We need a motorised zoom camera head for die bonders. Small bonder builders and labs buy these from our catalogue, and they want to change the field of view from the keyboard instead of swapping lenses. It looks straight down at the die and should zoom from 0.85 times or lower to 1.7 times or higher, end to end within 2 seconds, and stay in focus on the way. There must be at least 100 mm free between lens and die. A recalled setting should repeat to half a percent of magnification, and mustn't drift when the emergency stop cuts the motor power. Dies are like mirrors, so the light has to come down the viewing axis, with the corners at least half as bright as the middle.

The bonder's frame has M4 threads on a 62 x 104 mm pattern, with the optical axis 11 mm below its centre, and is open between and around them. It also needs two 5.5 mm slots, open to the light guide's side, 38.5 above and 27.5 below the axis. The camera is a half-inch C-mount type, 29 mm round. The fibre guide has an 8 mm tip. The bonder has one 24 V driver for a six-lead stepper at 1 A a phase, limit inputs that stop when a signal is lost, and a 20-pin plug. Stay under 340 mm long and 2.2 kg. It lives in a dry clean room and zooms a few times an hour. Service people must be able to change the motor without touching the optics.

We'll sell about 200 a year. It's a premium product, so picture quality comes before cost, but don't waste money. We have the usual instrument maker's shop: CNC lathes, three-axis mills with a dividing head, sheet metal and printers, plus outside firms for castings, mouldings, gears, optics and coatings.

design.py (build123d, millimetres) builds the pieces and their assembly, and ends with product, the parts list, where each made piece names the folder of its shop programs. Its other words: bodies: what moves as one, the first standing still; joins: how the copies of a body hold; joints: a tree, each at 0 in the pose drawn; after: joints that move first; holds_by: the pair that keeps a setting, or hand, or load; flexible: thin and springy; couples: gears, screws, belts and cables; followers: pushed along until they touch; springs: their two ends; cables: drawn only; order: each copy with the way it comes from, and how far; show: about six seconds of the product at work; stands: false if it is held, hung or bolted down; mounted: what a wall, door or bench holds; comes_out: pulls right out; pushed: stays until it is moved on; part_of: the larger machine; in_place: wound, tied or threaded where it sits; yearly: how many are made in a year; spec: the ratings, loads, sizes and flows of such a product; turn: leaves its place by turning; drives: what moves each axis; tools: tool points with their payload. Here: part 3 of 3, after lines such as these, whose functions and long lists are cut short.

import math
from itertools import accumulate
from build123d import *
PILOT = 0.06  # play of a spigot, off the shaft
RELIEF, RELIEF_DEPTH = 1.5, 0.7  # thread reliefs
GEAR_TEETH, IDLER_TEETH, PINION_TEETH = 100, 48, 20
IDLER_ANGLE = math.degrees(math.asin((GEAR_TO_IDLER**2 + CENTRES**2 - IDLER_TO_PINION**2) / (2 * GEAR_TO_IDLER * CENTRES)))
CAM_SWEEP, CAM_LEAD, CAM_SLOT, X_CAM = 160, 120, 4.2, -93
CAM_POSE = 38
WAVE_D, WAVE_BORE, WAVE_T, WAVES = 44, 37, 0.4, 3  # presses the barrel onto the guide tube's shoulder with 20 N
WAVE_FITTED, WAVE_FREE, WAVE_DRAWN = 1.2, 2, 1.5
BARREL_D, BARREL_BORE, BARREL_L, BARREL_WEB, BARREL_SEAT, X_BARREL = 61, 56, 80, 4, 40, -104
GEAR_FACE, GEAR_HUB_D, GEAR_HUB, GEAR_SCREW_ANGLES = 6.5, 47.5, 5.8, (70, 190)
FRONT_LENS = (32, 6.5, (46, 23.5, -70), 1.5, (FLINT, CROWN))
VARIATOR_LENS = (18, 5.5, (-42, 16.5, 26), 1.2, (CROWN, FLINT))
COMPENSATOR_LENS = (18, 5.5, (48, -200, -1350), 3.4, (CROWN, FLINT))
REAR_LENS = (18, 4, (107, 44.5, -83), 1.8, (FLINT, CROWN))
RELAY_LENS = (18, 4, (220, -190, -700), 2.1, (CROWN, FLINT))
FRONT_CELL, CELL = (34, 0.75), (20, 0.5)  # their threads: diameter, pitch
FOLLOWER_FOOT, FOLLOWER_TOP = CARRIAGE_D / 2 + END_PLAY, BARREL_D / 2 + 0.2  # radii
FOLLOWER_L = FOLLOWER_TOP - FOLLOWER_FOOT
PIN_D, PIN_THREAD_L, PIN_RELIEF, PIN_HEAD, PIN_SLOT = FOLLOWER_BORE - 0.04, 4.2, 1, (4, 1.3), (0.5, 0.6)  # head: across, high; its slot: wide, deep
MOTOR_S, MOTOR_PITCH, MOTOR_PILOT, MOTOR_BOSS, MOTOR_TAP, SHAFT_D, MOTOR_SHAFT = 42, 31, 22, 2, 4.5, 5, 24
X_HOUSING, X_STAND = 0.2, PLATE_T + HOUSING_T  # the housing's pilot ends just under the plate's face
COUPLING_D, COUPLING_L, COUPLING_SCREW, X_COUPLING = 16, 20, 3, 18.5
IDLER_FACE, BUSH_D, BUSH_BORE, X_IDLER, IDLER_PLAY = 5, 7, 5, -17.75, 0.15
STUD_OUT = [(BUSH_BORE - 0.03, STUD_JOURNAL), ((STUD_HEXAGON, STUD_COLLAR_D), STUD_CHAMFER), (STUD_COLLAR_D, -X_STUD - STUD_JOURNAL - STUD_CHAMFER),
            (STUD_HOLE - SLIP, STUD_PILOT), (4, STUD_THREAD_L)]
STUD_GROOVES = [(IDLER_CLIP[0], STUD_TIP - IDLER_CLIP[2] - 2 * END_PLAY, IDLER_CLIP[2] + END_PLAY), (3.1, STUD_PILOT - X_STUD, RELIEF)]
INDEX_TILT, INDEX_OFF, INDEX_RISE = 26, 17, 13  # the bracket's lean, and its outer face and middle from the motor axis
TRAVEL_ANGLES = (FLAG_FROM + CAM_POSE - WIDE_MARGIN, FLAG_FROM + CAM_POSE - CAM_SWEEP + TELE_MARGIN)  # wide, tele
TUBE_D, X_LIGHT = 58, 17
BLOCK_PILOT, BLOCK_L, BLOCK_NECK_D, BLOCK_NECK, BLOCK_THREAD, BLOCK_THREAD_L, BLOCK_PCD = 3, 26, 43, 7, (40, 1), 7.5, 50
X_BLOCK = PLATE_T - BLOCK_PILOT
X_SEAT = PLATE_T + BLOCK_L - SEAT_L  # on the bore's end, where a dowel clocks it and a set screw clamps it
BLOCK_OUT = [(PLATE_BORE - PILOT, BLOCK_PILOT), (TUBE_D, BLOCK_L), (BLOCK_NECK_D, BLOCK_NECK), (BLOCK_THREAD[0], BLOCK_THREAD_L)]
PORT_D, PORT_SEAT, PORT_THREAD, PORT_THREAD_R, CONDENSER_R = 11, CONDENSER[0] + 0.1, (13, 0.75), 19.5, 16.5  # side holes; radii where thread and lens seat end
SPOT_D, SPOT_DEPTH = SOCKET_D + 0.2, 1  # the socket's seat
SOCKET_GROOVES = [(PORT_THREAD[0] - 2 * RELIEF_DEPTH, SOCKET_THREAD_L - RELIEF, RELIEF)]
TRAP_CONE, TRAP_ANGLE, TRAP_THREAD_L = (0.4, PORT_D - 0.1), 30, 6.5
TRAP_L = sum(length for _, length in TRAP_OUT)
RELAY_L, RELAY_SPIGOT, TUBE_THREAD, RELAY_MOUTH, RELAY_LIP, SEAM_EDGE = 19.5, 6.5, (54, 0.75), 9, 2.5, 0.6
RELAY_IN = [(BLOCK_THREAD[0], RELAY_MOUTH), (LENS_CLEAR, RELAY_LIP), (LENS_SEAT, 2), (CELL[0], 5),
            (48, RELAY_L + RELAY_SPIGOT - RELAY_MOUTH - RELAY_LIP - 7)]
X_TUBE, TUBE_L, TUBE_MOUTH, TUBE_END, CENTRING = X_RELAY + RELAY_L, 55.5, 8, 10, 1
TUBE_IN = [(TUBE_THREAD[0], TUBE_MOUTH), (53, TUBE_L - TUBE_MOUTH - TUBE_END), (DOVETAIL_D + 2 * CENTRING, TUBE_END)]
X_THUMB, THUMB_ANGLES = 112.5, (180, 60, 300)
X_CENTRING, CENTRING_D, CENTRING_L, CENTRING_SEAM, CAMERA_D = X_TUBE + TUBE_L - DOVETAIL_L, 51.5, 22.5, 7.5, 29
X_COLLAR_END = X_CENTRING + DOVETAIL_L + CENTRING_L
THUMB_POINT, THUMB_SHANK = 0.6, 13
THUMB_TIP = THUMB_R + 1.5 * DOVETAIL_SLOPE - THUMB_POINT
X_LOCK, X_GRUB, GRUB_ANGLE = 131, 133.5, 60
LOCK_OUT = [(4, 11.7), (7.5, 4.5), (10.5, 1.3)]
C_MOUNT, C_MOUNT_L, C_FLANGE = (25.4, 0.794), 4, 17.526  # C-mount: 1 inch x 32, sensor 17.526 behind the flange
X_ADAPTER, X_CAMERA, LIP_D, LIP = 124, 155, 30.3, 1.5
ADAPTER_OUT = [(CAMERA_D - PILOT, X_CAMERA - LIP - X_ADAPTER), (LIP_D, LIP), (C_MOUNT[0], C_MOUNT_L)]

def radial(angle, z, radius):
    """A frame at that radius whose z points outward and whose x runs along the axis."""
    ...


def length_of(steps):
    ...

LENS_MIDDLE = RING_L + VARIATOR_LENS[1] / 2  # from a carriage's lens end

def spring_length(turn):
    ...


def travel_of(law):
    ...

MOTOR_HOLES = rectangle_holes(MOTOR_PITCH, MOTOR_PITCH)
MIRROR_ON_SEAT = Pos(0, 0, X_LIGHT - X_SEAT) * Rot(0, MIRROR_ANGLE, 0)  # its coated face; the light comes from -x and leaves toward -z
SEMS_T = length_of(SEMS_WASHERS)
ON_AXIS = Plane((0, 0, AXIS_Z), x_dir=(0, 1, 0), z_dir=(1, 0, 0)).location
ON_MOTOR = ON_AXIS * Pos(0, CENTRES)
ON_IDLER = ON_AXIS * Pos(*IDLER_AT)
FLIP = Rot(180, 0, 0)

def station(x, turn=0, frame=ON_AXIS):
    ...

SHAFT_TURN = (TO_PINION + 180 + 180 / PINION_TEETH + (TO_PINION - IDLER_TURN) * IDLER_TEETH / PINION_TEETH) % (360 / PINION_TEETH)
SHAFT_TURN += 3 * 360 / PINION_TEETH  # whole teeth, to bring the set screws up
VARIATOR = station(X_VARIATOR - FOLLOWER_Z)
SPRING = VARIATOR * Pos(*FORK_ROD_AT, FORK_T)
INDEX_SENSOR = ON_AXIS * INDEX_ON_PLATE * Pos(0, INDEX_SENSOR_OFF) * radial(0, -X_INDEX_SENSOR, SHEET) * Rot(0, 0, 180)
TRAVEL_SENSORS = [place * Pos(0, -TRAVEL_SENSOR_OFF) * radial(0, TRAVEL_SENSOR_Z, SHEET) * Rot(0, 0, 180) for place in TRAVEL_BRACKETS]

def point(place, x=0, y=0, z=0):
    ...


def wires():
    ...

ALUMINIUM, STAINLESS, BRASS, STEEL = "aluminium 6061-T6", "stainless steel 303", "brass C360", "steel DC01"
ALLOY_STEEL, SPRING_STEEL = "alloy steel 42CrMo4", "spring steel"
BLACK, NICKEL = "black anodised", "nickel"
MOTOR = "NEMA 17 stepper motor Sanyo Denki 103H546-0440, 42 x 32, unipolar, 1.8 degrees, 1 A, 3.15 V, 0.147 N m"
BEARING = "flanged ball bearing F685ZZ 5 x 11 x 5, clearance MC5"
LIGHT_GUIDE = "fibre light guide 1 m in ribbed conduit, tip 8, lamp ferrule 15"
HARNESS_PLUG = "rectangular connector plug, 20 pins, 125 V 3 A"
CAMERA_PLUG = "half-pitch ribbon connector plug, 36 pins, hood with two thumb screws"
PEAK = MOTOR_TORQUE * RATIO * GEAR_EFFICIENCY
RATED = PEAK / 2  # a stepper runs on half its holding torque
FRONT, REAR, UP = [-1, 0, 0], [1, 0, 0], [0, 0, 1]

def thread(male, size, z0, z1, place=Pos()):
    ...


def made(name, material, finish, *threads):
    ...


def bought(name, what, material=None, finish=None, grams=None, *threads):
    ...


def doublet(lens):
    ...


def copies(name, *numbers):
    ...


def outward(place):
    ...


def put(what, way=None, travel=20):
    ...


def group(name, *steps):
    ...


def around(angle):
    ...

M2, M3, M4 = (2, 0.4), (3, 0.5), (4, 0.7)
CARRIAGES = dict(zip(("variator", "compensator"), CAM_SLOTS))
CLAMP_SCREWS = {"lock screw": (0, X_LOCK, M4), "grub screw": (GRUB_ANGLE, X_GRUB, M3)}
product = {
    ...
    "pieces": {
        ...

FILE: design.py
        **made("Variator screw", ALLOY_STEEL, "blackened steel", thread(True, M2, 0, PIN_THREAD_L - PIN_RELIEF)),
        **made("Compensator screw", ALLOY_STEEL, "blackened steel", thread(True, M2, 0, PIN_THREAD_L - PIN_RELIEF)),
        **made("Bearing housing", ALUMINIUM, BLACK),
        **made("Motor stand", ALUMINIUM, BLACK),
        **made("Pinion shaft", STAINLESS, "stainless steel"),
        **made("Shaft spacer", STAINLESS, "stainless steel"),
        **made("Pinion", STAINLESS, "stainless steel"),
        **made("Pinion collar", STAINLESS, "stainless steel"),
        **made("Idler stud", STAINLESS, "stainless steel", thread(True, M4, length_of(STUD_OUT), STUD_GROOVES[1][1] + RELIEF)),
        **made("Idler", BRASS, NICKEL),
        **made("Index hub", STAINLESS, "stainless steel"),
        **made("Index disc", STEEL, "blackened steel"),
        **made("Index bracket", "stainless steel 304", "stainless steel"),
        **made("Travel bracket", "stainless steel 304", "stainless steel"),
        **made("Light block", ALUMINIUM, BLACK, thread(True, BLOCK_THREAD, length_of(BLOCK_OUT), length_of(BLOCK_OUT) - BLOCK_THREAD_L + RELIEF),
               *[thread(False, PORT_THREAD, TUBE_D / 2 - sunk, PORT_THREAD_R, radial(angle, X_LIGHT - X_BLOCK, 0)) for angle, sunk in ((0, 0), (180, SPOT_DEPTH))]),
        **made("Mirror seat", ALUMINIUM, BLACK),
        **made("Light trap", ALUMINIUM, BLACK, thread(True, PORT_THREAD, TRAP_L - TRAP_THREAD_L, TRAP_L)),
        **made("Light socket", ALUMINIUM, BLACK, thread(True, PORT_THREAD, 0, SOCKET_GROOVES[0][1])),
        **made("Relay housing", ALUMINIUM, BLACK, thread(False, BLOCK_THREAD, 0, RELAY_MOUTH - RELIEF),
               thread(False, CELL, length_of(RELAY_IN[:4]), length_of(RELAY_IN[:3])), thread(True, TUBE_THREAD, RELAY_L + RELAY_SPIGOT, RELAY_L + RELIEF)),
        **made("Rear tube", ALUMINIUM, BLACK, thread(False, TUBE_THREAD, 0, TUBE_MOUTH - RELIEF),
               *[thread(False, M3, TUBE_D / 2, TUBE_IN[-1][0] / 2, radial(angle, X_THUMB - X_TUBE, 0)) for angle in THUMB_ANGLES]),
        **made("Centring collar", ALUMINIUM, BLACK, *[thread(False, size, CENTRING_D / 2, CAMERA_D / 2, radial(angle, x - X_CENTRING, 0))
                                                      for angle, x, size in CLAMP_SCREWS.values()]),
        **made("Thumb screw", BRASS, NICKEL, thread(True, M3, THUMB_POINT, THUMB_POINT + THUMB_SHANK - 1)),
        **made("Lock screw", BRASS, "chrome", thread(True, M4, 0, LOCK_OUT[0][1] - RELIEF)),
        **made("Camera adapter", ALUMINIUM, BLACK, thread(True, C_MOUNT, length_of(ADAPTER_OUT), X_CAMERA - X_ADAPTER + RELIEF)),
        **bought("Motor caps", MOTOR, "die-cast aluminium", "aluminium", 55, *[thread(False, M3, 0, MOTOR_TAP, Pos(*at)) for at in MOTOR_HOLES]),
        **bought("Motor stator", MOTOR, "laminated steel", "#25272b paint", 139),
        **bought("Motor shaft", MOTOR, STAINLESS, "ground steel", 4.7),
        **bought("Motor lead bush", MOTOR, "PA6", "white plastic", 1),
        **bought("Coupling", "slit shaft coupling 16 x 20, bores 5, 0.5 N m", "aluminium", "aluminium", 9,
                 *[thread(False, M3, COUPLING_D / 2, SHAFT_D / 2, radial(90, z, 0)) for z in (COUPLING_SCREW, COUPLING_L - COUPLING_SCREW)]),
        **bought("Bearing outer ring", BEARING, "bearing steel 100Cr6", "ground steel", 1.5),
        **bought("Bearing inner ring", BEARING, "bearing steel 100Cr6", "ground steel", 0.7),
        **bought("Idler bush", "wrapped composite bush 5 x 7 x 5", "mild steel strip with sintered bronze and PTFE lining", "tin-plated steel", 0.71),
        **bought("Ball bush", "linear ball bush 3 x 7 x 10, standard, 69 N", "bearing steel", "ground steel", 1.4),
        **bought("Guide rod", "precision shaft 3 h6 x 80, hardened to 60 HRC and ground", "bearing steel 100Cr6", "ground steel", 4.4),
        **bought("Front lens", doublet(FRONT_LENS), "glass", "clear glass", 21),
        **bought("Compensator lens", doublet(COMPENSATOR_LENS), "glass", "clear glass", 4.5),
        **bought("Variator lens", doublet(VARIATOR_LENS), "glass", "clear glass", 3.5),
        **bought("Rear lens", doublet(REAR_LENS), "glass", "clear glass", 3.3),
        **bought("Relay lens", doublet(RELAY_LENS), "glass", "clear glass", 3.2),
        **bought("Condenser", "plano-convex condenser lens 12 mm, f 20 mm, with a seating land", "glass", "clear glass", 0.7),
        **bought("Half mirror", "round plate beam splitter 25 x 1, 50:50, back face antireflection coated", "glass", "clear glass", 1.2),
        **bought("Photo sensor", "slotted photo sensor, slot 5, with amplifier, 24 V 35 mA", "PBT", "black plastic", 3),
        "Wave washer": {"bought": f"wave spring washer {WAVE_BORE} x {WAVE_D} x {WAVE_T}, {WAVES} waves, free height {WAVE_FREE}", "material": "spring steel",
                        "finish": "blackened steel", "grams": 1.4, "flexible": True},
        **bought("Cable tie", "cable tie 2.5 mm", "PA6", "white plastic", 0.2),
        **bought("Camera", "CCD camera head 29 mm, half inch, C-mount, 12 V 1.5 W", "aluminium", "#26242b paint", 35, thread(False, C_MOUNT, 0, C_MOUNT_L + 1)),
        **bought("Camera plug", CAMERA_PLUG, "ABS", "light grey plastic", 12),
        **bought("Camera plug metal", CAMERA_PLUG, "steel", NICKEL, 10),
        **bought("Harness plug", HARNESS_PLUG, "PBT", "#1238a0 plastic", 9),
        **bought("Harness pins", HARNESS_PLUG, "brass", NICKEL, 1.2),
        **bought("Head ferrule", LIGHT_GUIDE, "aluminium", BLACK, 9),
        **bought("Light guide", LIGHT_GUIDE, "glass fibre in PVC-coated steel conduit", "black plastic", 110),
        **bought("Lamp ferrule", LIGHT_GUIDE, "aluminium", BLACK, 50),
        **bought("Flange screw", "pan head screw M3 x 12 with captive washers", "steel", NICKEL, 1.1, thread(True, M3, 0, SEMS_T - 12)),
        **bought("Stand screw", "pan head screw M3 x 60 with captive washers", "steel", NICKEL, 3.5, thread(True, M3, 0, SEMS_T - 60)),
        **bought("Disc screw", "pan head screw M3 x 8 with captive washers", "steel", NICKEL, 0.9, thread(True, M3, 0, SEMS_T - 8)),
        **bought("Dowel", "ISO2338 2x6"),
        **bought("Neck screw", "ISO4762 M3x8"),
        **bought("Block screw", "ISO4762 M3x30"),
        **bought("Barrel screw", "ISO7045 M2x8"),
        **bought("Short screw", "ISO7045 M3x6"),
        **bought("Sensor screw", "ISO4762 M3x6", finish=NICKEL),  # 0.4 N m on the sensors' plastic ears
        **bought("Short set screw", "ISO4026 M3x3"),
        **bought("Set screw", "ISO4026 M3x5"),
        **bought("Long set screw", "ISO4026 M3x10"),
        **bought("Shaft clip", "DIN6799 4"),
        **bought("Idler clip", "DIN6799 3.2"),
    },
    "bodies": {
        "frame": ["Mounting plate-1"],
        "barrel": ["Cam barrel-1", "Drive ring-1", "Limit flag-1", "Ring gear-1", "Dowel-4", *copies("Barrel screw", *range(1, 7)), *copies("Short set screw", 1, 2)],
        "variator": ["Carriage-1", "Variator lens-1", "Lens ring-1", "Variator screw-1", *copies("Ball bush", 1, 2)],
        "compensator": ["Carriage-2", "Compensator lens-1", "Lens ring-2", "Compensator screw-1", *copies("Ball bush", 3, 4)],
        "variator roller": ["Headed follower-1"],
        "compensator roller": ["Follower-1"],
        "idler": ["Idler-1", "Idler bush-1"],
        "rotor": ["Motor shaft-1", "Coupling-1", "Pinion shaft-1", "Shaft spacer-1", "Shaft clip-1", "Pinion-1", "Pinion collar-1", "Index hub-1", "Index disc-1",
                  "Disc screw-1", *copies("Bearing inner ring", 1, 2), *copies("Set screw", 1, 2, 3, 4)],
        "collar": ["Centring collar-1"],
        "camera": ["Camera adapter-1", "Camera-1"],
        "lock screw": ["Lock screw-1"],
        "grub screw": ["Long set screw-1"],
        **{f"thumb screw {n}": [f"Thumb screw-{n}"] for n in (1, 2, 3)},
    },
    "joins": [
        ["Idler bush-1", "Idler-1", "press"],  # sold oversize, it takes its size from the H7 bore
        *[[f"Bearing outer ring-{n}", "Bearing housing-1", "press"] for n in (1, 2)],
        *[[f"Bearing inner ring-{n}", "Pinion shaft-1", "press"] for n in (1, 2)],
        *[[f"Dowel-{n}", f"{piece}-1", "press"] for n, piece in enumerate(("Mounting plate", "Mounting plate", "Guide tube", "Cam barrel", "Mirror seat"), 1)],  # m6 in H7
        *[[f"Guide rod-{n}", piece, "glue"] for n in (1, 2, 3) for piece in ("Rod plate-1", "Guide tube-1")],  # retaining compound, which sets once the front ring is tight
        *[[f"Ball bush-{n}", f"Carriage-{(n + 1) // 2}", "glue"] for n in (1, 2, 3, 4)],  # retaining compound, with a rod through both
        *[[f"Cable tie-{n}", f"Travel bracket-{n}", "tie"] for n in (1, 2)],
        ["Half mirror-1", "Mirror seat-1", "glue"],
        ["Condenser-1", "Light block-1", "glue"],
    ],
    "joints": [
        {"name": "zoom", "type": "hinge", "on": "frame", "moves": "barrel", "at": point(station(X_BARREL + BARREL_L / 2)), "axis": FRONT,
         "range": [-CAM_POSE, CAM_SWEEP - CAM_POSE]},
        {"name": "idler", "type": "hinge", "on": "frame", "moves": "idler", "at": point(ON_IDLER, z=X_IDLER + IDLER_FACE / 2), "axis": FRONT},
        {"name": "motor", "type": "hinge", "on": "frame", "moves": "rotor", "at": point(ON_MOTOR, z=X_STAND / 2), "axis": FRONT},
        *[{"name": name, "type": "slide", "on": "frame", "moves": name, "at": point(station(law(CAM_POSE))), "axis": REAR,
           "range": [x - law(CAM_POSE) for x in travel_of(law)]} for name, (_, law, _) in CARRIAGES.items()],
        *[{"name": f"{name} roller", "type": "hinge", "on": name, "moves": f"{name} roller", "axis": around(angle),
           "at": point(ON_AXIS * radial(angle, law(CAM_POSE), FOLLOWER_FOOT + FOLLOWER_L / 2))} for name, (angle, law, _) in CARRIAGES.items()],
        *[{"name": f"thumb screw {n}", "type": "screw", "on": "frame", "moves": f"thumb screw {n}", "at": point(ON_AXIS * radial(angle, X_THUMB, TUBE_D / 2)),
           "axis": around(angle), "pitch": M3[1], "range": [0, 360 * (TUBE_D / 2 - THUMB_TIP) / M3[1]], "comes_out": True} for n, angle in enumerate(THUMB_ANGLES, 1)],
        # The collar is set in both cross directions, one screw easing as the others follow
        {"name": "centring", "type": "slide", "on": "frame", "moves": "collar", "at": point(station(X_THUMB)), "axis": [0, 1, 0], "range": [-CENTRING, CENTRING],
         "after": {f"thumb screw {n}": 900 for n in (1, 2, 3)}, "holds_by": ["Thumb screw-1", "Centring collar-1"]},
        *[{"name": name, "type": "screw", "on": "collar", "moves": name, "at": point(ON_AXIS * radial(angle, x, CENTRING_D / 2)), "axis": around(angle),
           "pitch": pitch, "range": [0, 360 * (CENTRING_D - CAMERA_D + PILOT) / 2 / pitch], "comes_out": True} for name, (angle, x, (_, pitch)) in CLAMP_SCREWS.items()],
        {"name": "back focus", "type": "turn-slide", "on": "collar", "moves": "camera", "at": point(station(X_LOCK)), "axis": REAR,
         "range": {"slide": [X_COLLAR_END - X_CAMERA + LIP, X_COLLAR_END - X_ADAPTER], "turn": [-180, 180]}, "comes_out": True,
         "after": dict.fromkeys(CLAMP_SCREWS, 180), "holds_by": ["Lock screw-1", "Camera adapter-1"]},
    ],
    "couples": [
        {"follows": "idler", "drive": "zoom", "ratio": -GEAR_TEETH / IDLER_TEETH, "between": ["Idler-1", "Ring gear-1"]},
        {"follows": "motor", "drive": "idler", "ratio": -IDLER_TEETH / PINION_TEETH, "between": ["Pinion-1", "Idler-1"]},
    ],
    "followers": [{"joint": name, "between": [roller, "Cam barrel-1"], "pushed": True} for name, roller in zip(CARRIAGES, ("Headed follower-1", "Follower-1"))],
    "springs": [{"copy": "Carriage spring-1", "from": ["variator", point(SPRING)], "to": ["compensator", point(SPRING, z=spring_length(CAM_POSE))]}],
    "drives": [{"joint": "zoom", "by": ["Motor caps-1", "Motor shaft-1"], "rated": round(RATED, 2), "peak": round(PEAK, 2), "speed": 108, "brake": False}],
    "tools": [{"on": "Carriage-1", "at": point(VARIATOR, z=LENS_MIDDLE), "payload_kg": 0}],  # it carries nothing but its own lens
    # Supply, all from the host, whose emergency stop cuts the motor rail:
    #   24 V 2 A, unipolar chopper driver at 1 A a phase -> harness plug pins 1-6 -> six leads in the motor sleeve -> motor
    #   24 V 0.15 A sensor rail -> pins 8 (plus) and 14 (minus) -> red and blue wires of all three sensors
    #   index sensor -> yellow wire in the index sleeve -> pin 9 -> the driver's home input
    #   wide (on when dark) and tele (on when lit) travel sensors -> yellow wires in the limit sleeve -> pins 10, 11 -> the driver's limit inputs (off or broken = stop)
    #   12 V 0.15 A from the camera control unit -> camera plug -> camera cable -> camera; video returns in the same cable
    #   light from the host's lamp box -> light guide; the head has no brake, encoder or fan
    "cables": wires(),
    # The M2 screws, the idler stud, the set screws, the lens rings and the tube threads get a low-strength thread lock
    "order": [
        put("Mounting plate-1"),
        put(copies("Dowel", 1, 2), FRONT, 10),
        put("Mount flange-1", FRONT),
        put(copies("Flange screw", 1, 2, 3, 4), FRONT),
        put("Idler stud-1", FRONT),
        group("shaft", put("Pinion shaft-1"), put("Shaft clip-1", UP, 10), put("Shaft spacer-1", FRONT, 50),
              put(["Bearing outer ring-2", "Bearing inner ring-2"], FRONT, 50)),
        group("cartridge", put("Bearing housing-1"), put("@shaft", REAR, 50), put(["Bearing outer ring-1", "Bearing inner ring-1"], FRONT, 40),
              put("Coupling-1", REAR)),  # the press sleeves bear on both rings
        put("@cartridge", REAR, 45),
        put("Motor stand-1", REAR, 30),
        put(["Motor caps-1", "Motor stator-1", "Motor shaft-1", "Motor lead bush-1"], REAR, 30),
        put(copies("Stand screw", 1, 2, 3, 4), FRONT, 65),
        put(copies("Set screw", 1, 2), UP, 25),
        put("Pinion collar-1", FRONT, 30),
        put("Pinion-1", FRONT, 30),
        group("idler", put("Idler-1"), put("Idler bush-1", FRONT, 10)),
        put("@idler", FRONT, 20),
        put("Idler clip-1", [0, 1, 0], 15),
        put("Index hub-1", FRONT),
        put(copies("Set screw", 3, 4), around(SHAFT_TURN)),
        put("Index bracket-1", FRONT, 45),
        put("Short screw-1", FRONT, 10),
        put("Index disc-1", FRONT),
        put("Disc screw-1", FRONT, 10),
        put("Photo sensor-1", around(INDEX_TILT + 90)),
        put(copies("Short screw", 2, 3), outward(INDEX_SENSOR), 15),
        *[group(name, put(f"Carriage-{n}"), put(f"{name.capitalize()} lens-1", way, 10), put(f"Lens ring-{n}", way, 10),
                put(f"Ball bush-{2 * n}", way, 25), put(f"Ball bush-{2 * n - 1}", way, 15)) for n, name, way in ((1, "variator", FRONT), (2, "compensator", REAR))],
        group("slides", put("Rod plate-1"), put(copies("Guide rod", 1, 2, 3), REAR, 10), put("@variator", REAR, 70), put("Carriage spring-1", REAR, 65),
              put("@compensator", REAR, 65)),
        group("objective", put("Front ring-1"), put("Front lens-1", FRONT), put("Front lens ring-1", FRONT, 10)),
        # For the followers, a pusher through the rod plate holds both carriages on the guide tube's web, with the barrel at its tele end: each seat
        # then lies under its slot's end, within the screw's lead-in
        group("zoom unit", put("Guide tube-1"), put("Dowel-3", REAR, 10), put("Aperture stop-1", REAR), put("Rear lens-1", REAR), put("Lens ring-3", REAR, 10),
              put("@slides", FRONT, 90), put("Thrust washer-1", REAR, 35), put("Cam barrel-1", REAR, 110), put("Dowel-4", REAR, 10),
              put("Drive ring-1", REAR, 35), put("Limit flag-1", REAR, 30), put(copies("Barrel screw", *range(1, 7)), REAR, 15), put("Ring gear-1", REAR, 25),
              *[put(f"Short set screw-{n}", around(IDLER_ANGLE + angle), 10) for n, angle in enumerate(GEAR_SCREW_ANGLES, 1)], put("Thrust washer-2", REAR, 10),
              put("Wave washer-1", REAR, 10), put("Headed follower-1", around(0), 10), put("Variator screw-1", around(0), 20), put("Follower-1", around(180), 10),
              put("Compensator screw-1", around(180), 20), put("@objective", FRONT, 10)),
        put("@zoom unit", FRONT, 60),
        put(copies("Neck screw", 1, 2, 3), REAR),
        *[step for n, (sensor, angle) in enumerate(zip(TRAVEL_SENSORS, TRAVEL_ANGLES), 1) for step in (
            group(f"travel sensor {n}", put(f"Travel bracket-{n}"), put(f"Photo sensor-{n + 1}", outward(sensor)),
                  put(copies("Sensor screw", 2 * n - 1, 2 * n), outward(sensor), 15)),
            put(f"@travel sensor {n}", around(angle), 20))],
        put(copies("Sensor screw", 5, 6), FRONT, 40),
        group("mirror", put("Mirror seat-1"), put("Dowel-5", REAR, 10), put("Half mirror-1", outward(station(X_SEAT) * MIRROR_ON_SEAT * FLIP))),
        group("illuminator", put("Light block-1"), put("@mirror", FRONT, 35), put("Set screw-5", around(0), 20), put("Light trap-1", around(0), 25),
              put("Condenser-1", around(180)), put("Light socket-1", around(180))),
        put("@illuminator", REAR, 90),
        put(copies("Block screw", 1, 2, 3, 4), REAR, 35),
        group("relay", put("Relay housing-1"), put("Relay lens-1", REAR), put("Lens ring-4", REAR)),
        put("@relay", REAR, 50),
        put("Rear tube-1", REAR, 30),
        put("Centring collar-1", REAR),
        *[put(f"Thumb screw-{n}", around(angle), 12) for n, angle in enumerate(THUMB_ANGLES, 1)],
        put("Camera adapter-1", REAR),
        put("Lock screw-1", around(0), 15),
        put("Long set screw-1", around(GRUB_ANGLE), 15),
        put("Camera-1", REAR, 10),
        put(["Head ferrule-1", "Light guide-1", "Lamp ferrule-1"], around(180), 15),
        put("Short set screw-3", around(270), 10),
        {"put": copies("Cable tie", 1, 2), "in_place": "tied"},
        put(["Harness plug-1", "Harness pins-1"], UP, 30),
        put(["Camera plug-1", "Camera plug metal-1"], UP, 30),
    ],
    "show": [
        {"move": {"zoom": -13}, "seconds": 1},
        {"move": {"zoom": 115}, "seconds": 2.5},
        {"move": {"zoom": 50}, "seconds": 1.2},
        {"move": {"zoom": 0}, "seconds": 1.2},
    ],
    "spec": {"grams": 1800,
             "work": [{"drive": "zoom", "by": "motor", "out": "variator", "travel": round(CAM_LEAD * CAM_SWEEP / 360), "newtons": 1,  # its own weight, looking down
                       "rated": round(1000 * RATED)}],
             "volts": 24, "mates": [["Motor stand-1", "NEMA 17"]]},
}
